We've had the same request from most of our dealers this year: a driverless pallet stacker for small warehouses that can't rebuild themselves around one. It takes a pallet off the floor, drives it away and puts it on a rack, with no wires or markers in the floor. When the guidance is down, the warehouse's own staff must be able to take over on foot. Dealers' fitters will look after it with ordinary tools. Think middle of the market: price matters, but a cheap truck that stops a shift is no use. We plan on 200 a year.

The load is 1,400 kg at a 600 mm load centre, on 800 x 1,200 mm pallets to EN 13698-1, entered from the short side. That leaves 600 mm between the corner blocks, a 145 mm block in the middle and 100 mm of height. Rack beams go up to 2.6 m, and a full load should be up there in 25 seconds. Doorways are 2.5 m high, aisles are 2.9 m wide, and the truck may be 1.05 m wide at most. Keep it under 1.4 t, because some customers have upper floors. It should do 1.5 m/s empty and run an 8-hour shift, then charge without anyone plugging it in. Floors are dry indoor concrete, sloping up to 2 per cent, with joints and covers standing up to 8 mm proud. People walk in the same aisles, so ISO 3691-4 applies.

We have our own fabrication, machining, coating and assembly shop. Outside we can call on foundries, forges, plastics and rubber moulders, gear cutters, tube benders, stampers, hydraulics houses, printing bureaus and electronics assemblers.

**Design reasoning**

**What one pallet asks of the truck**

The rated load weighs 13.7 kN and sits 600 mm ahead of the fork face. That is 8.2 kN m at the fork heels. To set a pallet on a 2.6 m beam, the fork tops must rise to about 2.8 m. The worst cases are full load at full height on a 2 per cent slope, and turning on the spot in a 2.9 m aisle.

**Legs under the forks**

A counterbalanced truck with its axle 200 mm behind the fork face has to balance 1,400 x 0.8 = 1,120 kg m. At the 1.4 t limit, with its mass centre 0.7 m behind that axle, it offers 980. It tips. Legs outside the pallet need 800 + 2 x (110 + 20) = 1,060 mm, which is over the width limit.

So the legs run under the forks and enter the pallet with them. The load axle stands 723 mm ahead of the fork face, so the load centre stays 123 mm inside the wheelbase.

The pallet's 100 mm entry then sets every height. The lowered fork tops are at 92 mm. Below them come a 4.8 mm shell, 7 mm of air, 57 mm of leg and 23 mm of ground clearance. Each leg is a 50.8 mm S355 plate with a 6.35 mm sole. The sole raises the section's stiffness by about 38 per cent, which matters because a leg that gives lets a raised load lean. With about 7.9 kN per leg, the moment at the narrow section before the flare is 7.9 x 0.80 = 6.3 kN m, or about 109 MPa, a third of the 335 at which S355 this thick yields.

Each fork is 182 mm wide and the pair measures 560 mm. That leaves 20 mm to the corner blocks and 25 mm to the middle one. Two 15.9 mm blades carry each fork: 4.12 kN m over 16,000 mm³ is 257 MPa. With a factor of three that asks for 770 MPa, twice what S355 yields at, so the blades are 450 HB wear steel.

**Through a 2.5 m door and up to the rack**

A single-stage mast would stand about 3.2 m high. Three stages add chains and play for height that we don't need to save. Two stages close to 1.95 m. The inner mast rises 1,460 mm, and two leaf chains double that to 2,920 mm, so the fork tops reach 3,012 mm.

With about 125 kg of carriage and 165 kg of inner mast, the rams must lift (2 x 1,525 + 165) x 9.81 = 31.5 kN. Two 35 mm rods give 1,924 mm², so the pressure is 164 bar before friction. The bought 3 kW pack gives 180 bar, with relief at 200. A rod 1.54 m out buckles at about 64 kN and carries 16. The rams stand outboard of the channels, which keeps the middle free for chains, camera and height encoder.

The carriage rollers are 317 mm apart. The load hangs 760 mm from the chains, so each pair of rollers takes 13.7 x 0.76 / 0.317 = 33 kN. Shims behind the rollers take up the spread of the welded frames. The draw wire runs to the carriage itself, so forks that hang up on a rack show at once.

**One driven wheel, set to one side**

With full load the common mass centre lies about 530 mm from the load axle. A single wheel on the centreline would leave only 116 mm from there to the tipping line. Setting the drive wheel 210 mm to one side, with a sprung caster 295 mm to the other, gives 197 mm on the worse side.

At 2,600 kg, 2 per cent slope and 2 per cent rolling drag ask 1,020 N, or 117 N m at the 230 mm wheel. The 2.3 kW motor gives 165 N m rated through 21:1. At 2,650 rpm that is 1.5 m/s. The 20 N m motor brake becomes 3.7 kN at the tread, which slows the laden truck at 1.4 m/s² if the tyre grips. That takes a friction of 3.7 / 6.3 = 0.59, to be measured on the customer's kind of floor.

Turning at a standstill scrubs the tyre with about 0.7 x 6,300 N x 0.032 m = 141 N m. The steering motor gives 120 rated and 250 peak through its 60:1 gearbox and the 17:80 gears, so that case uses the peak. A slewing ring centred over the wheel takes its load. The wheel shaft runs in taper rollers 82 mm apart. The case is cast in ductile iron, because the crown wheel's drum and the spur gears' pan meet in it at right angles.

**Seeing, stopping and being led by hand**

The navigation laser stands on a tower, with its top at 2.19 m, above people's heads. Two safety scanners and a pressure edge guard the drive end. Three stop buttons drop the main contactor, and a second channel takes the torque off and closes the brake.

For staff there is a tiller that swings down 90° and is raised again by a gas spring. It steers through an angle sensor, so guidance and hand control share one steering motor.

**Battery, cables and hoses**

The 24 V, 240 Ah lithium battery holds 5.76 kWh. At an estimated average of 600 W that is 9.6 hours. It is light, so two steel plates of about 56 kg each lie under it. Side contacts charge it at 100 A.

The five leads to the steered motor hang in a flat loop that bends and doesn't twist. The tower's loom runs inside its uprights. The carriage cable runs over a groove in one chain pulley. Each cylinder has a burst valve at its port.

**Making 200 a year**

Chassis, mast and guard are mostly laser-, plasma- or flame-cut plate and sawn sections, welded and powder-coated. This needs jigs but no dies. The double-curved nose is sand-cast with a wall up to 30 mm thick, which also puts weight at the drive end. Hood and battery lid are vacuum-formed ABS, each over one tool. The tiller arm is investment-cast aluminium, because it combines a curved stem, a cable channel and hand guards. Its head shells and foot cover are injection-moulded; the moulds are dear at this volume, and I accept them for the thin, curved shells round the controls and the tiller's hinge. The small controls are sintered nylon and need no mould.

**Order of assembly and service**

The welded chassis gets its height encoder, load wheels and caster first, then the gear case from below and its motor from above. The outer mast is lowered in and held by eight M12 bolts. Cylinders, inner mast, carriage and chains follow, then pack, ballast, battery, hood, tiller, tower and guard.

The battery lid snaps off to reach the plug. The cabinet door opens 110°. A caster shim comes out for each 2 mm of drive tyre wear.

**Check against the brief**

- 1,400 kg at 600 mm: legs and fork blades hold a still load on paper, and the rods don't buckle. The pack's 180 bar leaves the rams only 16 for friction and hose losses, which a lifting test must show to be enough. Mast, rollers and welds are to be proved by an overload test; fatigue at the blades' welds near the heel has to be worked out first.
- Pallet: met on an even floor, with 8 mm to spare in height; missed with the load wheels on an 8 mm cover, which lifts the fork tips 8 x 1,805 / 1,378 = 10 mm, into the pallet. So pallets on the floor must stand well clear of covers, and the buyer has to agree to that.
- 2.6 m beams: met; a pallet's underside reaches 2.91 m.
- 25 seconds: 18 s at 160 mm/s, to be tested.
- Doorway and width: met, 2.19 m high and 0.92 m wide.
- Aisle: met; 1,750 mm turning radius + 622 mm to the pallet's corner + 200 mm of room = 2.57 m.
- Mass: about 1.2 t by estimate, to be weighed.
- 1.5 m/s: met at the motor's rated speed with a new tyre; a worn one needs up to 4 per cent more, to be tested.
- Shift: 8 hours at 600 W take 4.8 kWh, or 83 per cent of a new battery's charge; to be tested. An aged battery that holds less than that won't last the shift, so its replacement date has to be worked out. How seldom the truck breaks down isn't shown and takes an endurance run. Charging without a plug: the truck has its contacts; the dock is a separate unit, and the two are to be tested together.
- 2 per cent slope: met for traction, missed for a raised load with a cover under one leg. Fully raised and loaded, I estimate that the truck tips at 3.6 per cent toward the drive wheel's side. That margin is thin and needs a tilt table. Across the 378 mm between the legs, an 8 mm cover adds 2.1 per cent to the slope's 2, which tips it. So a support wheel must come down on each side of the mast before a load is raised; its reach has to be worked out within the 1.05 m width, and it adds cost. So has the way it passes a cover, because a rigid pair would lift the drive wheel, the only braked one, off the floor.
- 8 mm steps: to be tested on the move; the tandem wheels allow 9.6 mm, and the caster has 12 mm less what its load uses. Missed with a full load standing against a square edge: the two leading load wheels need 2 x 3.9 x 24.8 / 34.5 = 5.6 kN, and the drive peaks at 3.5 kN. So the controller backs the truck off 300 mm and takes the edge rolling: the lift takes 2 x 3.9 x 8 = 62 J, and at 0.3 m/s it carries 117 J. Reaching that speed in 300 mm takes 2,600 x 0.15 = 390 N on top of the slope's 1,020, and the motor gives 1,435 N rated. Where backing off would mean running forks first outside a marked-off zone, the truck waits and staff do it by hand. What that jolt does to a raised load is still to be tested.
- ISO 3691-4: missed for forks-first travel among people, because no safety scanner looks that way. The controller keeps those runs to marked-off zones and to 0.3 m/s. As people share the aisles, the fork end must get safety scanners too; where they can see past a carried pallet has to be worked out. The rest is to be assessed.
- Takeover on foot: provided, to be tested with users.
- No floor markers: met with the forks low. Once they are about 380 mm up, the mast blocks part of the laser's rear view; whether the rest is enough to place a pallet on a rack is to be tested.
- Fitters' tools: met for most joints; the cylinder glands need a pin spanner, and the drive tyre and pressed-in bearings need a press. So dealers get drive wheels, tandems and chain pulleys ready pressed as stock, with the pin spanner and a puller for the mast rollers, whose stubs are welded on.
- Price: not costed; parts, moulds and shop hours have to be added up before release.

The 23 mm under the legs is the price of their depth, and it rules out rough yards.

**Still open**

The support wheels and the fork end's safety scanners must be ready, and the tests passed with them, before release. The model below has neither yet. By then the blades' fatigue, the battery's replacement date and the price must also be worked out, and the buyer must have agreed to keep pallets clear of covers.

design.py (build123d, millimetres) builds the pieces and their assembly, and ends with product, the parts list, where each made piece names the folder of its shop programs. Part 1 of 6:

FILE: design.py
"""Driverless tiller stacker, 1,400 kg: chassis, two-stage mast, steered drive unit, tiller and navigation tower."""

import functools
import math

from build123d import *


# x runs toward the drive end from the back edge of the side plates; the floor is z = 0.
UP, DOWN, FORE, AFT, FAR, NEAR = (0, 0, 1), (0, 0, -1), (1, 0, 0), (-1, 0, 0), (0, 1, 0), (0, -1, 0)
SIDES = (-1, 1)
ON_BASE = (Align.CENTER, Align.CENTER, Align.MIN)

# Stock plate and metric threads
T2, T3, T5, T6, T8, T10, T13, T16, T19, T25, T32, T51 = 1.9, 3.04, 4.76, 6.35, 7.94, 9.53, 12.7, 15.88, 19.05, 25.4, 31.75, 50.8
PITCH = {3: 0.5, 4: 0.7, 5: 0.8, 6: 1, 8: 1.25, 10: 1.5, 12: 1.75, 14: 1.5, 16: 2, 22: 1, 50: 1.5}
CLEAR = {3: 3.4, 4: 4.5, 5: 5.5, 6: 6.6, 8: 9, 10: 11, 12: 13.5, 16: 17.5, 22: 22.5}
SEAT_FIT, CUP_FIT = 0.014, 0.04  # grip of an N7 seat on a ball bearing and of a P7 seat on a taper roller cup
SHIM, SPRING_PIN_FIT = 0.5, 0.06  # middle of the shim range behind a cup; what is drawn of a spring pin's 0.5 oversize
TAP_DRILL = {3: 2.5, 4: 3.3, 5: 4.2, 6: 5, 8: 6.8, 10: 8.5, 12: 10.2, 14: 12.5}
LEAD_IN, SMALL_LEAD_IN, SEAL_LEAD_IN = 0.8, 0.5, 1.2  # chamfers at the mouths of seats; those that a seal passes slope at 30 degrees
EDGE_BREAK, TORCH_EDGE_BREAK = 0.4, 1  # chamfers on the laser-cut and the rougher torch-cut edges that a hand meets

# Chassis
HALF, CLEARANCE, SILL = 400, 35, 272
INSIDE = HALF - T8
SKIRT_X, CORNER_R, NOSE_X = 508, 155, 705
SIDE_OUTLINE = [(0, CLEARANCE, 4), (SKIRT_X, CLEARANCE), (SKIRT_X, SILL), (490, SILL, 16), (482, 500, 600), (452, 806, 112), (0, 694, 8)]
CORNER_Y = HALF - CORNER_R
NOSE_R = (CORNER_Y**2 + (NOSE_X - SKIRT_X) ** 2 - CORNER_R**2) / (2 * (NOSE_X - SKIRT_X - CORNER_R))
NOSE_ANGLE = math.degrees(math.asin(CORNER_Y / (NOSE_R - CORNER_R)))
SKIRT_BOTTOM, SKIRT_PARTING, SKIRT_WALL, TONGUE_TOP, TONGUE_HALF = 125, 235, 30, 338, 104
BULKHEAD_X, BULKHEAD_TOP, WALL_X, WALL_TOP = T19, 690, 270, 765
BAY_X, WALL_FACE = BULKHEAD_X + T13, WALL_X + T10
LOOM_HOLES, HOSE_HOLES, MAIN_HOLES = [(-360, 444), (360, 444), (360, 328)], [(-345, 280), (-338, 335)], [(-62, 728), (4, 728)]
HOSE_Z, FLOOR_HOLE = 184, (-70, 58)  # ways through the bulkhead and under the battery floor
PLUG_X, CHARGE_STUDS, BATTERY_BUS_Y = 100, (-200, -250), 250
KEEL_X, SHELF_Z = 535, 242
BALLAST_X, BALLAST_LAYERS, BALLAST_BOLT_Y = 150, 2, 348

# Legs and tandem load wheels, 378 track and 1,378 wheelbase
DRIVE_X, DRIVE_Y, WHEELBASE = 455, 210, 1378
LOAD_X = DRIVE_X - WHEELBASE
LEG_Y, LEG_W, LEG_TOP, TANG_L = 189, 85, 80, 120
LEG_BOTTOM, FLARE_X, FLARE_Y = LEG_TOP - T51, -126, 370
LOAD_WHEEL_D, LOAD_WHEEL_W, TANDEM, ROCKER_Z, ROCKER_TOP, BRIDGE_HALF = 85, 60, 55, 53, 19, 14
CHEEK_PITCH, PIN_GROOVE_D = LEG_W + T13, 17
LEG_END = LOAD_X + TANDEM + LOAD_WHEEL_D / 2 + 6
SOLE_X, SOLE_W = (LEG_END + TANG_L + 20, WALL_X - 10), 98
FLOOR_TOP = LEG_TOP + T25
BATTERY_Z, BATTERY_H = FLOOR_TOP + BALLAST_LAYERS * T51, 420
CASTER_X, CASTER_Y, CASTER_H, CASTER_D, CASTER_TRAIL = 440, -295, 230, 115, 30
CASTER_TRAVEL, CASTER_ROD_Y, CASTER_SLEEVE, CASTER_SHIMS = 12, 54, 34, 2
CASTER_PLATE_Z = CASTER_H + CASTER_SHIMS * T2
CASTER_BOLTS = [(a * 52.5, b * 40) for a in SIDES for b in SIDES]

LIFT, STROKE = 60, 1460
CHANNEL_W, CHANNEL_H, CHANNEL_WALL, STUB_BASE = 134, 55, 16, 6
OUTER_Y, OUTER_TOP, OUTER_X = 325, 1900, -CHANNEL_W / 2
INNER_Y, INNER_BOTTOM, INNER_X = OUTER_Y - CHANNEL_H - STUB_BASE, 95, OUTER_X - 5
INNER_FRONT = INNER_X + CHANNEL_W / 2
HEAD_Z = OUTER_TOP + 3
MAST_ROLLER_Z, FORK_ROLLER_Z, ROLLER_D, ROLLER_W, STUB_D = (133, 420), (133, 450), 101.7, 32, 50
ROLLER_SHIM, OVERRUN = 1.5, 10  # middle of the shim range behind a roller; the carriage's travel past full lift to its end stop
TIE_Z, TIE_H, TIE_BOLT_Y = (165, 625), 110, (-300, -100, 100, 300)
UPPER_TIE_Z = 1360
WING_W, WING_WALL, WING_Z = 64, 6, (60, 680)
SHIELD_Z, SHIELD_SCREW_Y, SHIELD_SCREW_Z = (700, 1345), 300, (880, 1060, 1240)
RAM_X, RAM_Y, ROD_D, BARREL_D, BARREL_WALL, BARREL_TOP = -42, 361, 35, 55, 5, 1820
SLEEVE_Z, SLEEVE_H = 1336, 75
GLAND_H, GLAND_HEAD, PISTON_H, ROD_RECESS, BASE_H, BASE_SPIGOT = 58, 10, 40, 5, 30, 10
COLLAR_D, COLLAR_H, COLLAR_SOCKET, BLEED_Z, PORT_SEAL = 64, 60, 18, 25, 1.5
PISTON_Z = BARREL_TOP - GLAND_H - STROKE - PISTON_H
SEAT_Z = PISTON_Z - BASE_SPIGOT - BASE_H
PULLEY_X, PULLEY_Y, PULLEY_Z, PULLEY_W, CHAIN_R, ANCHOR_RISE = 10, 140, 1835, 40, 50, 25
CABLE_GROOVE_Y, LUG_SPAN = PULLEY_Y - 15.5, PULLEY_W + 2 + 2 * T13
MAST_CLEATS, MAST_CLEAT_H, MAST_CLEAT_BOLTS = [(PULLEY_X - CHAIN_R, -120), (PULLEY_X + CHAIN_R, -110)], 80, (35, 55)  # on the anchor bar and on the upper tie
ENCODER_X, ENCODER_BOLT, LEG_TIE_Z = -80, 44, 40  # draw-wire height encoder

# Carriage and forks, 1,150 x 182 x 55 and 560 over both for the 800 x 1,200 pallet of EN 13698-1
FORK_FACE, FORK_L, FORK_W, FORK_H, FORK_TOP, FORK_BEND = -200, 1150, 182, 55, 92, 8
FORK_TIP, TIP_L, TIP_ANGLE = FORK_FACE - FORK_L, 150, 15
FORK_NOSE, FORK_ROOT, FORK_HEEL_R = FORK_TIP + TIP_L, FORK_FACE - 60, 25
BLADE_SLOPE = [(FORK_NOSE - 45, 58), (FORK_NOSE + 120, FORK_TOP - FORK_H)]
BLADE_Y = FORK_W / 2 - T5 - FORK_BEND - T16 / 2
BACK_X, BACK_Z, CHEEK_Y, ANCHOR_BAR_Z = -160, (FORK_TOP, 520), INNER_Y - CHANNEL_H - STUB_BASE, 180
TIP_SENSOR_X, CAMERA_Z, BLADE_HOLE = FORK_NOSE - 22, 160, (FORK_NOSE + 110, 63)
PALLET_SWITCH_Z = FORK_TOP + 22  # between the forks, facing the edge of the pallet's 44 mm deck
CONDUIT_D, CONDUIT_WALL, CONDUIT_L = 7, 1, 860
CONDUIT_Y = LEG_Y - FORK_W / 2 + T5 + CONDUIT_D / 2
CARRIAGE_SENSOR_BOLTS = [(s * 62, CAMERA_Z) for s in SIDES] + [(s * 28, PALLET_SWITCH_Z) for s in SIDES]

# Drive unit, about the steering axis
WHEEL_D, WHEEL_W, RIM_D, WHEEL_PCD, HUB_WEB = 230, 90, 180, 82, 13
AXLE_Z = WHEEL_D / 2
SPUR_M, MOTOR_TEETH, LAY_TEETH, BEVEL_TEETH, CROWN_TEETH, BACKLASH = 2, 18, 62, 7, 43, 0.1
LAY_Y = -SPUR_M * (MOTOR_TEETH + LAY_TEETH) / 2
PAN_Y, PAN_D, PAN_TOP, SPUR_Z, SPUR_W = -62, 202, 276, 250, 20
LAY_HUB_D, HUB_CHAMFER = 40, 3  # the chamfer lets the gear's hub bear on the bearing's cone alone
LAY_BEARING_Z, LAY_BEARING_W, DRUM_D, DRUM_FACE, COVER_PCD = (196, 279), (12, 15), 170, -112, 155
AXLE_BEARING_Y, SEAL_Y, KEY_L = (-45, -127), -22, 56
KEY_Y = (sum(AXLE_BEARING_Y) + 19) / 2
DRAIN_R, FILLER = 56, (0, PAN_Y - PAN_D / 2 + 2, 259)  # the oil stands up to the filler
LID_TOP, SHAFT_END = PAN_TOP + T25, AXLE_BEARING_Y[1] + 0.5
LID_SCREWS = [(93 * math.cos(a), PAN_Y + 93 * math.sin(a)) for a in map(math.radians, (25, 155, 205, 248, 292, 335))]
LID_DOWELS, DOWEL_SLOT = [(s * 93, PAN_Y) for s in SIDES], (10, 8.06, 15)
RING_M, RING_TEETH, STEER_TEETH, RING_W = 3, 80, 17, 20
RING_Z = LID_TOP + 2
SLEW_Z, SLEW_H, SLEW_D, INNER_PCD, OUTER_PCD = RING_Z + RING_W + 3, 28, 190, 104, 164
DECK_Z = SLEW_Z + SLEW_H - 2
DECK_TOP = DECK_Z + T19
PINION_R, STEER_ANGLE, SENSOR_ANGLE, PINION_BOLT = RING_M * (RING_TEETH + STEER_TEETH) / 2, 270, 135, 29
STOP_R, STOP_ANGLES = 103, (80, 280)
PINION_Z, PINION_W, PINION_RECESS = RING_Z - 0.5, RING_W + 1, (32, 3.5)
MOTOR_Z, MOTOR_H, MOTOR_PCD, ROTOR_D, ROTOR_L, NECK_SEAT, BRAKE_H, BRAKE_PCD = 400, 220, 160, 80, 130, 386, 55, 112
BRAKE_TOP, TERMINAL_Y, TERMINAL_TOP = MOTOR_Z + MOTOR_H + BRAKE_H, 80, 205
MOTOR_LEADS = [(10, 699), (10, 710), (10, 721), (5, 730), (5, 737)]  # diameter and height in the service loop: three phases, brake and encoder
CLEAT_BOLT, WALL_CLEAT_Y, LOOP_END_Y = 24, 210, 0
WALL_CLEAT_BOLTS = [(WALL_CLEAT_Y + s * CLEAT_BOLT, MOTOR_LEADS[2][1]) for s in SIDES]

# Hood and battery lid: y, height at the tail, crown, front face, ledge, ledge height
COVER_ROWS = [(0, 746, 824, 555, 671, 332), (60, 746, 824, 566, 670, 333), (125, 746, 824, 584, 665, 337), (200, 745, 823, 585, 656, 343), (270, 744, 820, 570, 640, 347),
              (320, 741, 814, 548, 616, 344), (355, 735, 805, 523, 581, 332), (378, 725, 793, 500, 541, 311), (397, 706, 772, 470, 484, 282)]
COVER_WALL, COVER_HALF, SEAM_X, SEAM = 3, INSIDE - 1, 290, 3
CREASE_DROP, CREASE_STEP, CREASE_FADE = 100, 3, (200, 320)  # the step across the hood's front runs out toward its corners
BRACKET_Y, BRACKET_W, LID_PIN_Y, LID_REST_Y, HOOD_SCREW_Z = 110, 20, 140, 325, 752
HOOD_STOP, HOOD_KEY = (400, -20), (-230, 660)
HOOD_SLOT_X, HOOD_SLOT_W, SLOT_COVER_Z = 585, 76, 321

# Tiller
SWIVEL_X, SWIVEL_PCD, FOOT_Z, FOOT_D, HOUSING_TOP = 625, 78, 345, 114, 332
HOUSING_Z, RIM_TOP, SWIVEL_SWING, SWIVEL_PIN_R = SHELF_Z + T16, FOOT_Z - 2, 90, 30
HOUSING_D, HOUSING_SPIGOT, SWIVEL_D, SWIVEL_END = 65, 12, 30, SHELF_Z - 28
STOP_PIN_D, PLUNGER_Z, DIMPLE_D, PLUNGER_PIN_D = 12, 293, 5, 3.5
RIM_CUT = STOP_PIN_D / 2 - SWIVEL_PIN_R * math.cos(math.radians(SWIVEL_SWING))
PIVOT, TILLER_SWING, ARM_DEPTH, ARM_W, CHANNEL_HALF, ARM_SEAM_Z = (640, 430), 90, 52, 46, 11, 574
HEAD_X, YOKE_TOP, YOKE_HALF, YOKE_FLOOR = 555, 1100, 192, 980
ARM_PATH = [PIVOT, (668, 560), (HEAD_X, 960), (HEAD_X, YOKE_TOP - 22)]
ARM_LEAN = math.degrees(math.atan2(ARM_PATH[1][0] - PIVOT[0], ARM_PATH[1][1] - PIVOT[1]))
HEEL, STRUT_TOP, CLEVIS_BACK = (620, 400), (600, 550), 584
CLEVIS_HALF = ARM_W / 2 + 0.5
HORN_Y, HORN_LUG_Z = YOKE_HALF - 26, 1068
LUG_Y, LUG_Z, THUMB, BELLY_X, BELLY_Z = 25, 1004, (603, 1088), 594, 1125
THUMB_SWING, BELLY_TRAVEL, BUTTON_TRAVEL = 25, 6, 2
SHELL_WALL, HEAD_DRAFT, GRIP_DEPTH, POD_HALF, POD_BACK, POD_Z = 3, 2, 28, 44, HEAD_X - 33, (YOKE_FLOOR + 4, 1134)
SHELL_ROUND, WELL_ROUND = SHELL_WALL / 2, 0.5  # inside corners between the head's walls, and round a screw's seat
COWL_Z, FOOT_BACK, FOOT_DRAFT, FOOT_SCREWS = FOOT_Z + 3, 572, 1, [(s * 9, FOOT_Z + 7.5) for s in SIDES]
HEAD_SCREWS = [(s * y, z) for s in SIDES for y, z in ((146, 1082), (62, 999))]

# Tower
POST_X, POST_W, POST_T, POST_WALL, POST_Z, LOOM_Z = 240, 60, 50, 4, (409, 1450), (444, 1400)
POST_Y = HALF + T8 + POST_T / 2
FOOT_BOLTS = [(180, z) for z in (320, 390, 464, 542, 620, 698)] + [(256, 320), (294, 390)]
GUSSET_W, GUSSET_H = 100, 215
BOX_X, BOX_Z, DOOR_X, DOOR_GAP, DOOR_R, BOX_BEND = (85, 385), (1345, 1825), 460, 2, 20, 2
SHELF_BOLTS = [(x, 345) for x in (135, 345)]
HINGE_Z, HINGE_PITCH, HINGE_HOLE, LEAF = (1424, 1754), 16, 18, 8
DOOR_SWING, LATCH_SWING, LATCH_PIN = 110, 30, (-14, 14)
EJECTOR_Y, EJECTOR_TRAVEL = 24, 6
HINGE_X = BOX_X[1] + DOOR_GAP / 2
BOX_STOP, GRILLE, GRILLE_W, GRILLE_BOLT = (302, 1681), (206, 1538), 125, 54
BUTTON_Y, BUTTON_Z, SCREEN_Z = 222, (1492, 1554, 1616), 1541
SCREEN_BOLTS = [(a * 104, SCREEN_Z + b * 80) for a in SIDES for b in SIDES]
FASCIA_HALF, FASCIA_Z, VISOR_Z = 305, (1430, 1818), 1770
VISOR_BOLTS = [(s * 48, VISOR_Z + 18) for s in SIDES]
LASER_X, LASER_Z, PEDESTAL_W = 250, 1968, 80
PEDESTAL_BOLTS = [(LASER_X + a * 49, b * 51) for a in SIDES for b in SIDES]
LAMP_X, LAMP_TILT, LAMP_RISE, LAMP_FOOT = 378, 16, (55, 125), [(345, -25), (345, 25)]
ANTENNA, MAST_CABLE_HOLE = (145, 325), (MAST_CLEATS[1][1], 1432)
BEAM_X, BEAM_H, LASER_SHIM = (188, 380), 22, 1
ROOF_HOLES = [(LASER_X, 0), (LAMP_FOOT[0][0] + 10, 0)]
TRAY_X = BOX_X[0] + 12
TRAY_BOLTS = [(a * 315, z) for a in SIDES for z in (1390, 1780)]
BOARD_AT, BOARD_W, BOARD_H, BOARD_STANDOFF = (-220, 1470), 110, 80, 12
PLUG_H, BOARD_PLUGS = 7, {"supply": (30, -32), "near buttons": (-32, -32), "far buttons": (-8, -32), "bus": (11, -32), "lower lamp": (-30, 32), "upper lamp": (-10, 32), "near fan": (10, 32), "far fan": (30, 32)}
BOARD_HOLES = [(a * (BOARD_W / 2 - 5), b * (BOARD_H / 2 - 5)) for a in SIDES for b in SIDES]

# Electrical units: y, z, width, height, depth
CABINET_UNITS = {"Navigation computer": (-180, 1680, 220, 150, 70), "Safety controller": (60, 1690, 180, 120, 110), "Network switch": (240, 1690, 116, 120, 90),
                 "Wireless client": (240, 1480, 90, 100, 45), "Isolated converter": (30, 1480, 160, 100, 50)}
PANEL_UNITS = {"Traction inverter": (235, 560, 180, 190, 55), "Steering driver": (70, 630, 100, 56, 33), "Main contactor": (-62, 630, 100, 70, 60), "Main fuse": (15, 505, 204, 50, 48)}
SENSOR_HUB, DRIVE_HUB = (-72, 330, 116, 70, 33), (440, 310, 160, 70, 33)  # the drive hub stands on the keel: x, z
HORN_AT, HORN_BOLT = (-200, 140), 54
HORN_BOLTS = [(HORN_AT[0] + s * HORN_BOLT, HORN_AT[1]) for s in SIDES]
FLOOR_LEADS, FLOOR_CLEATS_X = [(6, 168), (5, 176), (6, 184), (5, 192)], (400, 500)  # diameter and height along the keel
FLOOR_CLEAT_BOLTS = [(x, z) for x in FLOOR_CLEATS_X for z in (FLOOR_LEADS[0][1] - 16, FLOOR_LEADS[-1][1] + 16)]
SOCKET_PITCH, SOCKET_RISE, SOCKET_H = 22, 22, 8
PANEL_BOLTS = [(-104, 570), (132, 462), (338, 490), (338, 660)]
PACK_X, PACK_Y, PACK_Z, PACK_BOLTS = 375, -225, 500, [(s * 70, 45) for s in SIDES]

# Floor guard and side fittings
GUARD_X, GUARD_Z = (380, 660), (45, 147)
GUARD_BOLTS = [(x, z) for x in (435, 492) for z in (78, 122)]
EDGE_X, EDGE_R, EDGE_ANGLE, EDGE_Z, EDGE_TOP, EDGE_BOLT_ANGLES, EDGE_CABLE_ANGLE = 772, 2300, 7.7, 83, 105, (-6, 0, 6), 3
SCANNER_X, SCANNER_Y, SCANNER_BOLT, SCANNER_WALL_Y = 705, 360, 22, 318
SCANNER_BOLTS = [(SCANNER_X + a * SCANNER_BOLT, s * SCANNER_Y) for s in SIDES for a in SIDES]
SIDE_SENSOR, SIDE_SENSOR_BOLT, CHARGER, CHARGER_BOLT = (401, 343), 40, (160, 225), 36
SENSOR_HOLE_Z = SIDE_SENSOR[1] - 15
CORNER_SCREW = (11, 668)


# ---------------------------------------------------------------- sketches and features that many pieces share


def at(x, y, z, way=UP):
    """The place of a round part whose own z points along way."""
    return Location(Plane((x, y, z), x_dir=(0, 1, 0) if abs(way[0]) > 0.9 else Vector(1, 0, 0) - Vector(way) * way[0], z_dir=way))


def polar(radius, angle, centre=(0, 0)):
    return centre[0] + radius * math.cos(math.radians(angle)), centre[1] + radius * math.sin(math.radians(angle))


def circle_of(count, pcd, start=0, centre=(0, 0)):
    return [polar(pcd / 2, start + k * 360 / count, centre) for k in range(count)]


def both_halves(half, axis=0):
    """A symmetric outline from the corners of one half."""
    return half + [(-p[0], *p[1:]) if axis == 0 else (p[0], -p[1], *p[2:]) for p in half[::-1]]


def outline(points, plane=Plane.XY, blend=fillet):
    """A face through (u, v) corners; a third number rounds that corner."""
    with BuildSketch() as sketch:
        Polygon(*[p[:2] for p in points], align=None)
        for p in points:
            if len(p) > 2:
                blend(sketch.vertices().sort_by_distance((*p[:2], 0))[0], p[2])
    face = sketch.face()
    return plane * (face if face.normal_at().Z > 0 else -face)


def turned(points, plane=Plane.XZ):
    """The half section of a round part through (diameter, z) corners; a third number chamfers that corner."""
    return outline([(p[0] / 2, *p[1:]) for p in points], plane, chamfer)


def oblong(u, v, radius=0, plane=Plane.XY):
    """A rectangle over the spans u and v."""
    return outline([(a, b, radius)[: 3 if radius else 2] for a, b in ((u[0], v[0]), (u[1], v[0]), (u[1], v[1]), (u[0], v[1]))], plane)


def about(middle, size):
    return middle - size / 2, middle + size / 2


def block(x, y, z, mode=Mode.ADD):
    with Locations((sum(x) / 2, sum(y) / 2, sum(z) / 2)):
        Box(abs(x[1] - x[0]), abs(y[1] - y[0]), abs(z[1] - z[0]), mode=mode)


def bosses(d, spots, way, length, mode=Mode.ADD):
    with Locations(*[at(*p, way) for p in spots]):
        Cylinder(d / 2, length, align=ON_BASE, mode=mode)


def holes(d, spots, way, depth):
    bosses(d, spots, way, depth, Mode.SUBTRACT)


def drilled_holes(d, spots, way, depth):
    """Blind holes that end in the drill's cone."""
    holes(d, spots, way, depth)
    with Locations(*[at(*p, way) * Pos(0, 0, depth) for p in spots]):
        Cone(d / 2, 0, 0.3 * d, align=ON_BASE, mode=Mode.SUBTRACT)


def lead_ins(d, spots, way, size=LEAD_IN, angle=45):
    """Chamfers the mouths of bores of that diameter; size is taken across, angle from the axis."""
    with Locations(*[at(*p, way) for p in spots]):
        Cone(d / 2 + size, d / 2, size / math.tan(math.radians(angle)), align=ON_BASE, mode=Mode.SUBTRACT)


def blind_threads(size, spots, way, depth):
    """Tapped holes, drilled two pitches deeper than their thread."""
    holes(size, spots, way, depth)
    holes(TAP_DRILL[size], spots, way, depth + 2 * PITCH[size])


def on_x(x, spots):
    return [(x, y, z) for y, z in spots]


def on_y(y, spots):
    return [(x, y, z) for x, z in spots]


def on_z(z, spots):
    return [(x, y, z) for x, y in spots]


def folded(points, thickness, radius, plane):
    """The section of a sheet bent along the corners of its middle line, with that inside radius."""
    with BuildSketch() as sketch:
        with BuildLine():
            middle = FilletPolyline(*points, radius=radius + thickness / 2)
        trace(middle.edges(), thickness)
    face = sketch.sketch.clean().face()
    return plane * (face if face.normal_at().Z > 0 else -face)


def gear_face(module, teeth, z):
    """Hobbed 20 degree involute teeth, the first on +x."""
    pitch, angle, tip_radius = module * teeth / 2, math.radians(20), 0.3 * module
    base, tip, root = pitch * math.cos(angle), pitch + module, pitch - 1.25 * module
    half_tooth = (math.pi * module / 2 - BACKLASH) / (2 * pitch) + math.tan(angle) - angle
    depth = 1.25 * module - tip_radius
    offset = math.pi * module / 4 + BACKLASH / 2 - depth * math.tan(angle) - tip_radius / math.cos(angle)
    trochoid = []
    for slope in map(math.radians, (0, 25, 45, 58, 65, 70)):
        run = depth * math.tan(slope)
        u, v = pitch - depth - tip_radius * math.cos(slope), run + tip_radius * math.sin(slope)
        trochoid.append((math.hypot(u, v), math.pi / teeth - math.atan2(v, u) - (offset - run) / pitch))
    start = max(trochoid[-1][0], base)
    radii = [start + (tip - start) * k / 5 for k in range(1, 6)]
    flank = trochoid + [(r, half_tooth - math.tan(math.acos(base / r)) + math.acos(base / r)) for r in radii]
    edges = []
    for k in range(teeth):
        spot = lambda r, a: (*polar(r, math.degrees(a) + k * 360 / teeth), z)
        edges += [Edge.make_spline([spot(r, -a) for r, a in flank]), Edge.make_three_point_arc(spot(tip, -flank[-1][1]), spot(tip, 0), spot(*flank[-1])),
                  Edge.make_spline([spot(r, a) for r, a in flank[::-1]]), Edge.make_three_point_arc(spot(*flank[0]), spot(root, math.pi / teeth), spot(root, 2 * math.pi / teeth - flank[0][1]))]
    return Face(Wire(edges))


def ring(outer, inner, height, z=0):
    """Washers, bushes, spacers, seals and bearing rings."""
    with BuildPart() as part:
        bosses(outer, [(0, 0, z)], UP, height)
        if inner:
            holes(inner, [(0, 0, z)], UP, height)
    return part.part


def round_part(section):
    with BuildPart() as part:
        revolve(turned(section), Axis.Z)
    return part.part


def flat_part(points, thickness, plane=Plane.XY, bores=()):
    """A plate on that plane with holes (diameter, spots)."""
    with BuildPart() as plate:
        with BuildSketch(plane):
            add(outline(points))
            for d, spots in bores:
                with Locations(*spots):
                    Circle(d / 2, mode=Mode.SUBTRACT)
        extrude(amount=thickness)
    return plate.part


def upright(thickness):
    """The sketch plane of a plate that stands along the truck, centred on y = 0."""
    return Plane.XZ.offset(-thickness / 2)


def seated_plate(points, thickness, seats):
    """An upright plate whose reamed holes (diameter, spots) have a lead-in on both faces."""
    with BuildPart() as plate:
        add(flat_part(points, thickness, upright(thickness), seats))
        for d, spots in seats:
            lead_ins(d, on_y(-thickness / 2, spots), FAR, SMALL_LEAD_IN)
            lead_ins(d, on_y(thickness / 2, spots), NEAR, SMALL_LEAD_IN)
    return plate.part


# ---------------------------------------------------------------- chassis


def side_plate(charger):
    sensor_bolts = [(SIDE_SENSOR[0] + s * SIDE_SENSOR_BOLT, SIDE_SENSOR[1]) for s in SIDES]
    bores = [(8, FOOT_BOLTS + GUARD_BOLTS), (25, [(POST_X, LOOM_Z[0])]), (5, sensor_bolts), (12, [(SIDE_SENSOR[0], SENSOR_HOLE_Z)]), (6, [CORNER_SCREW])]
    if charger:
        bores += [(6, [(CHARGER[0] + s * CHARGER_BOLT, CHARGER[1]) for s in SIDES]), (40, [CHARGER])]
    return flat_part(SIDE_OUTLINE, T8, upright(T8), bores)


def make_near_side_plate():
    return side_plate(charger=True)


def make_far_side_plate():
    return side_plate(charger=False)


def make_skirt():
    """The cast nose; its tongue rises in front of the tiller foot."""
    rise, drop = TONGUE_TOP + 10 - SKIRT_PARTING, SKIRT_PARTING - SKIRT_BOTTOM
    section = [(-17, SKIRT_BOTTOM, 3), (-1.5, 185, 150), (0, SKIRT_PARTING), (-0.04 * rise, SKIRT_PARTING + rise), (0.025 * rise - SKIRT_WALL, SKIRT_PARTING + rise),
               (-SKIRT_WALL, SKIRT_PARTING), (0.025 * drop - SKIRT_WALL, SKIRT_BOTTOM, 3)]
    nose_axis = Axis((NOSE_X - NOSE_R, 0, 0), UP)
    with BuildPart() as skirt:
        revolve(outline(section, Plane((SKIRT_X, HALF, 0), FAR, FORE)), Axis((SKIRT_X, CORNER_Y, 0), DOWN), 90 - NOSE_ANGLE)
        mirror(about=Plane.XZ)
        revolve(outline(section, Plane((NOSE_X, 0, 0), FORE, NEAR)).rotate(nose_axis, -NOSE_ANGLE), nose_axis, 2 * NOSE_ANGLE)
        front = both_halves([(HALF + 10, 0), (HALF + 10, SILL), (TONGUE_HALF + 6, SILL, 20), (TONGUE_HALF - 6, TONGUE_TOP, 30)])
        extrude(outline(front, Plane.YZ), NOSE_X + 10, mode=Mode.INTERSECT)
        from_skin = lambda p: min(NOSE_R - math.hypot(p.X - NOSE_X + NOSE_R, p.Y), CORNER_R - math.hypot(p.X - SKIRT_X, abs(p.Y) - CORNER_Y) if abs(p.Y) > CORNER_Y + 15 else NOSE_R)
        fillet([e for e in skirt.edges() if all((e @ t).Z > SILL - 0.1 and from_skin(e @ t) < 6 for t in (0, 0.5, 1))], 16)
        draft = [(SKIRT_X - 5, 0), (SKIRT_X + 0.02 * SKIRT_PARTING, 0), (SKIRT_X, SKIRT_PARTING), (SKIRT_X + 0.02 * rise, SKIRT_PARTING + rise), (SKIRT_X - 5, SKIRT_PARTING + rise)]
        extrude(outline(draft, Plane.XZ), HALF + 10, both=True, mode=Mode.SUBTRACT)
    return skirt.part


def make_bulkhead():
    inner, outer = LEG_Y - LEG_W / 2 - T13, OUTER_Y
    notch = [(inner, CLEARANCE), (inner, LEG_TOP), (outer, LEG_TOP), (outer, CLEARANCE)]
    bores = [(CLEAR[12], [(y, z) for y in TIE_BOLT_Y for z in TIE_Z]), (25, [(s * RAM_Y, HOSE_Z) for s in SIDES] + [FLOOR_HOLE])]
    return flat_part(both_halves(notch + [(INSIDE, CLEARANCE), (INSIDE, BULKHEAD_TOP)]), T13, Plane.YZ, bores)


def make_middle_wall():
    with BuildPart() as wall:
        extrude(outline(both_halves([(INSIDE, CLEARANCE), (INSIDE, WALL_TOP - 25), (INSIDE - 50, WALL_TOP)]), Plane.YZ), T10)
        holes(40, on_x(0, LOOM_HOLES + HOSE_HOLES + MAIN_HOLES), FORE, T10)
        holes(25, on_x(0, [FLOOR_HOLE]), FORE, T10)
        holes(8, on_x(0, PANEL_BOLTS), FORE, T10)
        holes(5, on_x(0, unit_bolts(*SENSOR_HUB) + WALL_CLEAT_BOLTS + HORN_BOLTS), FORE, T10)
        holes(10, [(0, PACK_Y + y, PACK_Z + z) for y, z in PACK_BOLTS], FORE, T10)
        holes(CLEAR[5], [(0, s * BRACKET_Y, HOOD_SCREW_Z) for s in SIDES], FORE, T10)
        blind_threads(5, [(T10 / 2, s * y, WALL_TOP) for s in SIDES for y in (LID_PIN_Y, LID_REST_Y)], DOWN, 14)
    return wall.part


def make_battery_floor():
    return flat_part(both_halves([(BAY_X, INSIDE), (WALL_X, INSIDE)], 1), T25, bores=[(12, [(BALLAST_X, s * BALLAST_BOLT_Y) for s in SIDES])])


def make_ballast_plate():  # makes up for the light lithium battery
    return flat_part(both_halves([(-102, 330, 15), (-45, 330, 15), (-35, 372, 15), (35, 372, 15), (45, 330, 15), (102, 330, 15)], 1), T51, bores=[(CLEAR[12], [(0, s * BALLAST_BOLT_Y) for s in SIDES])])


def make_keel():
    corners = [(WALL_FACE, 140), (KEEL_X - 5, 140), (KEEL_X + 45, 200), (KEEL_X + 45, SHELF_Z), (KEEL_X, SHELF_Z), (KEEL_X, DECK_TOP), (WALL_FACE, DECK_TOP)]
    return flat_part(corners, T13, upright(T13), [(50, [(340, 230)]), (5, unit_bolts(*DRIVE_HUB) + FLOOR_CLEAT_BOLTS)])


def pinion_bolts(angle):
    x, y = polar(PINION_R, angle)
    return [(x + a * PINION_BOLT, y + b * PINION_BOLT) for a in SIDES for b in SIDES]


def make_drive_plate():  # seats the slewing ring, the steering motor and its encoder
    corners = [(WALL_FACE, T13 / 2), (KEEL_X, T13 / 2), (KEEL_X, 70), (558, 170, 30), (556, 272, 30), (505, 335), (468, INSIDE), (WALL_FACE, INSIDE)]
    with BuildPart() as plate:
        extrude(outline([(p[0] - DRIVE_X, p[1] - DRIVE_Y, *p[2:]) for p in corners]), T19)
        holes(134, [(0, 0, 0)], UP, T19)
        holes(SLEW_D + 0.12, [(0, 0, 0)], UP, 2)
        lead_ins(SLEW_D + 0.12, [(0, 0, 0)], UP, SMALL_LEAD_IN)
        holes(CLEAR[10], on_z(0, circle_of(8, OUTER_PCD, 22.5)), UP, T19)
        holes(10, on_z(0, [polar(STOP_R, a) for a in STOP_ANGLES]), UP, T19)
        for angle in (STEER_ANGLE, SENSOR_ANGLE):
            holes(60, [(*polar(PINION_R, angle), 0)], UP, T19)
            lead_ins(60, [(*polar(PINION_R, angle), T19)], DOWN)
            holes(6, on_z(0, pinion_bolts(angle)), UP, T19)
    return plate.part


def make_caster_plate():
    corners = [(WALL_FACE, -INSIDE), (SKIRT_X - 1, -INSIDE), (SKIRT_X - 1, CASTER_Y + 60, 10), (WALL_FACE, CASTER_Y + 130)]
    return flat_part(corners, T16, bores=[(10, [(CASTER_X + x, CASTER_Y + y) for x, y in CASTER_BOLTS])])


def make_caster_shim():  # one comes out for each 2 mm that the drive tyre wears
    return flat_part(both_halves([(66, -55, 8), (66, 55, 8)]), T2, bores=[(CLEAR[10], CASTER_BOLTS)])


def make_tiller_shelf():  # spans from the keel to the skirt and is fillet-welded to both
    back, nose = KEEL_X - SWIVEL_X, NOSE_X - SWIVEL_X
    with BuildPart() as shelf:
        add(flat_part(both_halves([(back, 47), (nose, 47)], 1), T16, bores=[(HOUSING_D + 0.2, [(0, 0)]), (6, circle_of(4, SWIVEL_PCD, 45)), (5, circle_of(2, SWIVEL_PCD, 90))]))
        bosses(2 * (NOSE_R - SKIRT_WALL), [(nose - NOSE_R, 0, 0)], UP, T16, Mode.INTERSECT)
    return shelf.part


def make_leg_bar():
    """One plate from the wheel cheeks to the middle wall; it flares out under the mast, where it bends most."""
    tang, half, shoulder = LEG_W / 2, LEG_W / 2 + T13, LEG_END + TANG_L + 2  # root gap for the butt welds to the cheeks
    flare, root, wing = FLARE_Y - LEG_Y, OUTER_Y - LEG_Y, -WING_WALL - 4
    corners = [(LEG_END, -tang), (shoulder, -tang), (shoulder, -half), (WALL_X, -half), (WALL_X, half), (BAY_X + 20, root, 40), (wing, root), (wing, flare, 6), (FLARE_X + 20, flare, 25), (FLARE_X, half, 40),
               (shoulder, half), (shoulder, tang), (LEG_END, tang)]
    return flat_part(corners, T51, Plane.XY.offset(-T51 / 2))


def make_leg_sole():  # fillet-welded all round under the leg bar; the deeper leg keeps the truck from leaning under a raised load
    return flat_part(both_halves([(x, SOLE_W / 2, 20) for x in SOLE_X], 1), T6)


def make_leg_tie():  # carries the height encoder
    half = LEG_Y - LEG_W / 2 - T13
    return flat_part(both_halves([(45, -half), (45, half)]), T10, bores=[(6, [(0, s * ENCODER_BOLT) for s in SIDES])])


def make_leg_cheek():
    tip, shoulder = LOAD_X - 100, LEG_END + TANG_L
    corners = [(tip, LEG_BOTTOM + 14, 6), (tip + 25, LEG_BOTTOM), (shoulder, LEG_BOTTOM), (shoulder, LEG_TOP), (tip + 25, LEG_TOP), (tip, LEG_TOP - 14, 6)]
    with BuildPart() as cheek:
        add(seated_plate(corners, T13, [(20, [(LOAD_X, ROCKER_Z)])]))
        holes(6, [(LOAD_X, 0, LEG_TOP)], DOWN, LEG_TOP - ROCKER_Z)
    return cheek.part


def make_rocker_pin():  # slides in from the side; a set screw in each cheek enters a groove
    end, near, far = (CHEEK_PITCH + T13) / 2, CHEEK_PITCH / 2 - 3.25, CHEEK_PITCH / 2 + 3.25
    return round_part(both_halves([(0, -end), (19.96, -end, 0.8), (19.96, -far), (PIN_GROOVE_D, -far), (PIN_GROOVE_D, -near), (19.96, -near)], 1))


def make_leg_bridge():  # ties the cheeks and stops the rocker
    return flat_part(both_halves([(BRIDGE_HALF, -LEG_W / 2), (BRIDGE_HALF, LEG_W / 2)]), T6)


def make_rocker_plate():
    axle = LOAD_WHEEL_D / 2 - ROCKER_Z
    half = [(TANDEM + 19, axle - 19, 18), (TANDEM + 19, axle + 17, 14), (30, ROCKER_TOP)]
    return seated_plate(both_halves(half), T10, [(20, [(s * TANDEM, axle) for s in SIDES]), (22, [(0, 0)])])


def make_load_axle():  # 20 k6; two 6204 bearings meet its collar
    end, collar = LOAD_WHEEL_W / 2 + 2 + T10, LOAD_WHEEL_W / 2 - 14
    return round_part([(0, -end), (20.012, -end, 1), (20.012, -collar), (25, -collar), (25, collar), (20.012, collar), (20.012, end, 1), (0, end)])


# ---------------------------------------------------------------- mast


def channel_section(side):
    """Rolled mast channel with the back of its web on y = 0, open toward the truck's middle."""
    half = [(CHANNEL_W / 2, 0), (CHANNEL_W / 2, -CHANNEL_H), (CHANNEL_W / 2 - CHANNEL_WALL, -CHANNEL_H), (CHANNEL_W / 2 - CHANNEL_WALL, -CHANNEL_WALL)]
    return outline([(x, side * y) for x, y in both_halves(half)])


def outer_channel(side):
    with BuildPart() as channel:
        extrude(Pos(0, 0, LEG_TOP) * channel_section(side), OUTER_TOP - LEG_TOP)
        blind_threads(6, [(CHANNEL_W / 2, side * (SHIELD_SCREW_Y - OUTER_Y), z) for z in SHIELD_SCREW_Z], AFT, 10)
    return channel.part


def inner_channel(side):
    with BuildPart() as channel:
        extrude(Pos(0, 0, INNER_BOTTOM) * channel_section(side), HEAD_Z + T32 - INNER_BOTTOM)
        holes(20, [(OUTER_X - INNER_X, 0, z) for z in MAST_ROLLER_Z], (0, -side, 0), CHANNEL_WALL)
    return channel.part


def make_near_outer_channel():
    return outer_channel(-1)


def make_far_outer_channel():
    return outer_channel(1)


def make_near_inner_channel():
    return inner_channel(-1)


def make_far_inner_channel():
    return inner_channel(1)


def make_mast_tie():
    return flat_part(both_halves([(OUTER_Y, -TIE_H / 2), (OUTER_Y, TIE_H / 2)]), T19, Plane.YZ, [(12, [(y, 0) for y in TIE_BOLT_Y])])


def mast_cleat_bolts(x, y):
    return [(x, y + reach) for reach in MAST_CLEAT_BOLTS]


def make_upper_tie():
    bores = [(CLEAR[16], [(PULLEY_X + CHAIN_R, s * PULLEY_Y) for s in SIDES])]
    with BuildPart() as tie:
        add(flat_part(both_halves([(0, OUTER_Y), (40, OUTER_Y), (82, 220, 40)], 1), T25, bores=bores))
        blind_threads(5, on_z(T25, mast_cleat_bolts(*MAST_CLEATS[1])), DOWN, 10)
    return tie.part


def make_mast_wing():
    """The angle that shields a cylinder; a hose hole near each end lets one piece serve both sides."""
    span, length = HALF - OUTER_Y, WING_Z[1] - WING_Z[0]
    with BuildPart() as wing:
        extrude(outline([(0, 0), (0, -span), (-WING_WALL, -span), (-WING_WALL, -WING_WALL), (-WING_W, -WING_WALL), (-WING_W, 0)]), length / 2, both=True)
        holes(24, [(0, RAM_Y - HALF, s * (sum(WING_Z) / 2 - HOSE_Z)) for s in SIDES], AFT, WING_WALL)
    return wing.part


def make_cylinder_seat():
    front, inner, outer = -WING_WALL - RAM_X, OUTER_Y - RAM_Y, HALF - WING_WALL - RAM_Y
    return flat_part([(front, inner), (front, outer), (-36, outer, 12), (-60, inner)], T19, bores=[(30.4, [(0, 0)])])


def make_cylinder_sleeve():
    outer, bore = 2 * (RAM_Y - OUTER_Y), BARREL_D + 0.4
    with BuildPart() as sleeve:
        revolve(turned([(bore, 0, 1), (outer, 0, 2), (outer, SLEEVE_H, 2), (bore, SLEEVE_H, 1)]), Axis.Z)
        holes(8, [(0, 0, SLEEVE_H / 2)], AFT, outer)
    return sleeve.part


def make_mast_shield():
    bores = [(10, [(s * SHIELD_SCREW_Y, z) for s in SIDES for z in SHIELD_SCREW_Z])]
    return flat_part(both_halves([(OUTER_Y - 8, SHIELD_Z[0], 10), (OUTER_Y - 8, SHIELD_Z[1], 10)]), 3, Plane.YZ, bores)


def make_mast_head():
    """The top tie bows toward the drive end so that the carriage passes it."""
    half = [(INNER_FRONT, INNER_Y), (RAM_X - 34, INNER_Y), (RAM_X - 34, RAM_Y + 32, 22), (40, RAM_Y + 32, 45), (110, 270, 60)]
    with BuildPart() as head:
        add(flat_part(both_halves(half, 1), T32, bores=[(CLEAR[12], [(RAM_X, s * RAM_Y) for s in SIDES]), (8, [(INNER_FRONT, s * INNER_Y) for s in SIDES])]))
        blind_threads(12, [(INNER_FRONT, s * (CHEEK_Y - T19 / 2), T32 / 2) for s in SIDES], FORE, 28)  # the screws' heads stop the carriage
    return head.part


def make_inner_tie():
    half = INNER_Y - CHANNEL_H
    return flat_part(both_halves([(half, 0), (half, 130)]), T10, Plane.YZ)


def make_pulley_lug():
    top = HEAD_Z - PULLEY_Z
    return seated_plate([(INNER_FRONT - PULLEY_X, top), (-30, -27, 22), (22, -27, 24), (62, top)], T13, [(25, [(0, 0)])])


def make_chain_pulley():
    """A flat groove for the leaf chain and a narrow one for the fork sensor cable; two 6305 bearings meet the web in its bore."""
    rim, tread, half, bore = 2 * CHAIN_R + 10, 2 * CHAIN_R - 16, PULLEY_W / 2, 62 - SEAT_FIT
    return round_part([(bore, -half, LEAD_IN), (rim, -half, 0.5), (rim, -11), (tread, -11), (tread, 11), (rim, 11), (rim, 13), (2 * CHAIN_R - 4, 13), (2 * CHAIN_R - 4, 18), (rim, 18), (rim, half, 0.5),
                       (bore, half, LEAD_IN), (bore, half - 17), (54, half - 17), (54, 17 - half), (bore, 17 - half)])


def make_pulley_pin():  # 25 g6: the inner rings stand still under a load that stands still
    clip, seat = -LUG_SPAN - 0.2, 24.98  # DIN 471 groove
    return round_part([(0, clip - 4), (seat, clip - 4, 1), (seat, clip - 1.3), (23.9, clip - 1.3), (23.9, clip), (seat, clip), (seat, 0), (32, 0), (32, 4, 0.5), (0, 4)])


def make_roller_stub():  # 50 k6; it ends short of the roller's face, so the shims behind the roller set the pad's play
    end, seat = STUB_BASE + ROLLER_W - 0.5, STUB_D + 0.014
    return round_part([(0, -14), (19.9, -14, 1), (19.9, 0), (68, 0), (68, STUB_BASE - 1), (62, STUB_BASE - 1), (62, STUB_BASE), (seat, STUB_BASE), (seat, end, 1), (20, end, 0.5), (20, end - 14), (0, end - 14)])


def make_thrust_pad():  # keeps the roller on its stub and takes the side thrust
    face = CHANNEL_H - CHANNEL_WALL - ROLLER_SHIM - ROLLER_W - 0.4
    return round_part([(0, -13), (20.04, -13, 1), (20.04, 0), (62, 0), (62, face, 1), (0, face)])


def make_cylinder_barrel():
    return ring(BARREL_D, BARREL_D - 2 * BARREL_WALL, BARREL_TOP - GLAND_HEAD - COLLAR_H + COLLAR_SOCKET - SEAT_Z - BASE_H)


def make_cylinder_base():  # M14 x 1.5 port to ISO 9974: a bonded seal lies on its turned face
    top, spigot = BASE_H + BASE_SPIGOT, BARREL_D - 2 * BARREL_WALL - 0.1
    with BuildPart() as base:
        revolve(turned([(8, -T19), (30, -T19, 1), (30, 0), (BARREL_D, 0, 1), (BARREL_D, BASE_H, 2), (spigot, BASE_H), (spigot, top, 1), (8, top)]), Axis.Z)
        blind_threads(14, [(0, 0, -T19)], UP, 16)
    return base.part


def make_cylinder_collar():
    """Its socket centres it on the barrel and is fillet-welded outside; the piston stops below the barrel's end."""
    bore, socket, top = BARREL_D - 2 * BARREL_WALL, BARREL_D + 0.1, COLLAR_H
    with BuildPart() as collar:
        revolve(turned([(socket, 0, LEAD_IN), (COLLAR_D, 0, 0.5), (COLLAR_D, top, 0.5), (50, top), (50, top - 16), (51, top - 16), (51, top - 20), (50 - 1.08 * PITCH[50], top - 20), (bore, top - 24),
                        (bore, COLLAR_SOCKET), (socket, COLLAR_SOCKET)]), Axis.Z)
        holes(6, [(0, 0, BLEED_Z)], AFT, COLLAR_D)  # lets the air out under the gland; the screw's bonded seal lies on the spot face
        holes(12, [(1 - COLLAR_D / 2, 0, BLEED_Z)], AFT, 2)
    return collar.part


def make_cylinder_gland():
    """Guides the rod and holds its seal and wiper; M50 x 1.5, turned by two pin holes."""
    bore, nose = ROD_D + 0.08, GLAND_HEAD - GLAND_H
    with BuildPart() as gland:
        revolve(turned([(bore, nose, 1), (43, nose, 0.5), (43, -31), (44.9, -31, 0.5), (44.9, -28.5), (41.8, -28.5), (41.8, -25.5), (44.9, -25.5), (44.9, -15), (50, -15, 1), (50, -3), (47.6, -3), (47.6, 0), (COLLAR_D, 0),
                        (COLLAR_D, GLAND_HEAD, 1), (41, GLAND_HEAD, 0.5), (41, GLAND_HEAD - 5), (bore, GLAND_HEAD - 5),
                        (bore, -6), (41, -6), (41, -12), (bore, -12)]), Axis.Z)
        drilled_holes(4, on_z(GLAND_HEAD, circle_of(2, 52)), DOWN, 5)
    return gland.part


ROD_L, ROD_LEAD_IN = HEAD_Z - PISTON_Z - PISTON_H + ROD_RECESS, (34, 2)


def make_piston_rod():
    """The seal and the wiper ride up the 14 degree taper at its top, whose end is smaller than their lips."""
    end_d, taper = ROD_LEAD_IN
    with BuildPart() as rod:
        revolve(turned([(0, 0), (ROD_D, 0), (ROD_D, ROD_L - taper), (end_d, ROD_L), (0, ROD_L)]), Axis.Z)
        blind_threads(12, [(0, 0, 0)], UP, 32)
        blind_threads(12, [(0, 0, ROD_L)], DOWN, 28)
    return rod.part


PISTON_SEAT = 13


def make_piston():  # its recess centres the rod; it guides the ram and ends its stroke, and oil passes through it
    outer, recess, floor = BARREL_D - 2 * BARREL_WALL - 0.3, ROD_D + 0.04, PISTON_H - ROD_RECESS
    with BuildPart() as piston:
        revolve(turned([(39, 0), (outer, 0, 0.5), (outer, PISTON_H, 0.5), (recess, PISTON_H, 0.4), (recess, floor), (CLEAR[12], floor), (CLEAR[12], PISTON_SEAT), (20, PISTON_SEAT), (20, 2), (39, 2)]), Axis.Z)
        holes(3, on_z(0, circle_of(4, 39.8)), UP, PISTON_H)
    return piston.part


# ---------------------------------------------------------------- carriage and forks


def make_carriage_plate():
    half = LEG_Y + FORK_W / 2
    with BuildPart() as plate:
        extrude(oblong((-half, half), BACK_Z, 12, Plane.YZ), T16)
        extrude(oblong((-95, 95), (225, 460), 30, Plane.YZ), T16, mode=Mode.SUBTRACT)
        holes(5, on_x(0, CARRIAGE_SENSOR_BOLTS), FORE, T16)
    return plate.part


def make_carriage_cheek():
    """Its nose meets a screw in the mast head just past full lift."""
    back, front, nose = BACK_X + T16, -22, HEAD_Z + T32 / 2 - 9 - STROKE - OVERRUN
    corners = [(back, INNER_BOTTOM), (front, INNER_BOTTOM, 20), (front, nose - 50), (INNER_FRONT - 3, nose - 30), (INNER_FRONT - 3, nose), (front, nose), (front, FORK_ROLLER_Z[1] + 45, 20), (back, BACK_Z[1])]
    return flat_part(corners, T19, upright(T19), [(20, [(INNER_X, z) for z in FORK_ROLLER_Z])])


def make_anchor_bar():
    half = CHEEK_Y - T19
    with BuildPart() as bar:
        add(flat_part(both_halves([(BACK_X + T16, half), (-18, half)], 1), T19, bores=[(CLEAR[16], [(PULLEY_X - CHAIN_R, s * PULLEY_Y) for s in SIDES]), (6, [(ENCODER_X, 0)])]))
        blind_threads(5, on_z(T19, mast_cleat_bolts(*MAST_CLEATS[0])), DOWN, 10)
    return bar.part

def make_fork_blade():
    """Two carry each fork; the heel runs on under the carriage plate, and the toe under the tip plate. The shell is butt-welded to a step clear of the heel's round."""
    under, bottom, toe = FORK_TOP - T5, FORK_TOP - FORK_H, BLADE_SLOPE[0][0]
    corners = [(BACK_X + T16, bottom, 15), (BACK_X + T16, FORK_TOP), (BACK_X, FORK_TOP), (BACK_X, BACK_Z[1] - 12), (BACK_X - 14, BACK_Z[1] - 12), (FORK_FACE, BACK_Z[1] - 90, 40), (FORK_FACE, FORK_TOP, FORK_HEEL_R),
               (FORK_ROOT, FORK_TOP), (FORK_ROOT, under), (FORK_NOSE, under), (FORK_NOSE, FORK_TOP - T16), (toe, FORK_TOP - T16), (*BLADE_SLOPE[0], 12), (*BLADE_SLOPE[1], 100)]
    return flat_part(corners, T16, upright(T16), [(14, [BLADE_HOLE])])


def make_fork_shell():
    side, top, bottom = (FORK_W - T5) / 2, FORK_TOP - T5 / 2, FORK_TOP - FORK_H
    with BuildPart() as shell:
        extrude(folded([(-side, bottom), (-side, top), (side, top), (side, bottom)], T5, FORK_BEND, Plane.YZ.offset(FORK_NOSE)), FORK_ROOT - FORK_NOSE)
        block((FORK_ROOT, BACK_X + T16), about(0, 2 * BLADE_Y - T16), (FORK_TOP - T5, FORK_TOP))  # the tongue between the blades ties the top to the carriage plate
        extrude(oblong(about(LOAD_X, 220), about(0, 90), 20), FORK_TOP, mode=Mode.SUBTRACT)
        extrude(outline([*BLADE_SLOPE, (BLADE_SLOPE[0][0], bottom)], Plane.XZ), FORK_W, both=True, mode=Mode.SUBTRACT)
    return shell.part


def make_fork_conduit():
    """Tack-welded inside the shell's flange, it carries the tip sensor's cable."""
    return ring(CONDUIT_D, CONDUIT_D - 2 * CONDUIT_WALL, CONDUIT_L)


def make_fork_tip():
    """Its flanks lead the fork past a pallet's blocks, without a step, up to the shell's full width."""
    end = FORK_W / 2 - TIP_L * math.tan(math.radians(TIP_ANGLE))
    return flat_part(both_halves([(FORK_NOSE, FORK_W / 2), (FORK_TIP, end, 55)], 1), T16, bores=[(5, [(TIP_SENSOR_X, s * 24) for s in SIDES])])


# ---------------------------------------------------------------- drive unit

AXLE_PLANE = Plane((0, 0, AXLE_Z), FORE, UP)
AXLE_LINE, PAN_LINE, PAN_PLANE = Axis((0, 0, AXLE_Z), FAR), Axis((0, PAN_Y, 0), UP), Plane((0, PAN_Y, 0), FORE, NEAR)


def gear_case_outside(stock=0):
    """Drum, neck and pan as cast, parted on x = 0; stock stands on the faces that are machined."""
    with BuildPart() as pan:
        bosses(PAN_D, [(0, PAN_Y, 230)], UP, 60)
        extrude(outline([(0, 235), (PAN_D, 243), (PAN_D, PAN_TOP), (0, PAN_TOP + 2 * stock), (-PAN_D, PAN_TOP), (-PAN_D, 243)], Plane.XZ), PAN_D, both=True, mode=Mode.INTERSECT)
    with BuildPart() as body:
        revolve(turned([(0, -4), (88, -6), (92, -47, 3), (DRUM_D, -50, 4), (DRUM_D, DRUM_FACE - 10), (0, DRUM_FACE - 10)], AXLE_PLANE), AXLE_LINE)
        extrude(outline([(0, DRUM_FACE - 2 * stock), (DRUM_D, DRUM_FACE), (DRUM_D, 0), (-DRUM_D, 0), (-DRUM_D, DRUM_FACE)]), PAN_TOP, mode=Mode.INTERSECT)
        with BuildSketch(Plane((0, LAY_Y, 170))):
            Ellipse(55, 29.5)
        extrude(amount=72)
        add(pan.part)
    return body.part


def gear_case_rooms(prints=0):
    """The cored rooms of crown wheel and spur gears."""
    with BuildPart() as rooms:
        revolve(turned([(0, -57), (136, -60, 4), (136, DRUM_FACE - prints), (0, DRUM_FACE - 1.1 * prints)], AXLE_PLANE), AXLE_LINE)
        revolve(turned([(0, 244), (170, 247, 2), (170, PAN_TOP + prints), (0, PAN_TOP + 1.1 * prints)], PAN_PLANE), PAN_LINE)
    return rooms.part


AXLE_BORES = [(140, DRUM_FACE + 9), (72, -55), (68 - CUP_FIT, AXLE_BEARING_Y[0] + 19 + SHIM), (62, SEAL_Y + 8), (50, 0)]  # diameter, y of the floor
AXLE_LEAD_INS = [(140, DRUM_FACE, SEAL_LEAD_IN, 30), (68 - CUP_FIT, AXLE_BORES[1][1], LEAD_IN, 45), (62, AXLE_BORES[2][1], SMALL_LEAD_IN, 30)]  # diameter, y of the mouth, size, angle
LAY_MOUTH_D, LAY_MOUTH_Z = 50, 236
LAY_BORES = [(47 - CUP_FIT, LAY_BEARING_Z[0] - SHIM), (38, 172)]  # diameter, z of the floor
LID_SEAT = LAY_BEARING_Z[1] + LAY_BEARING_W[1] + SHIM - PAN_TOP
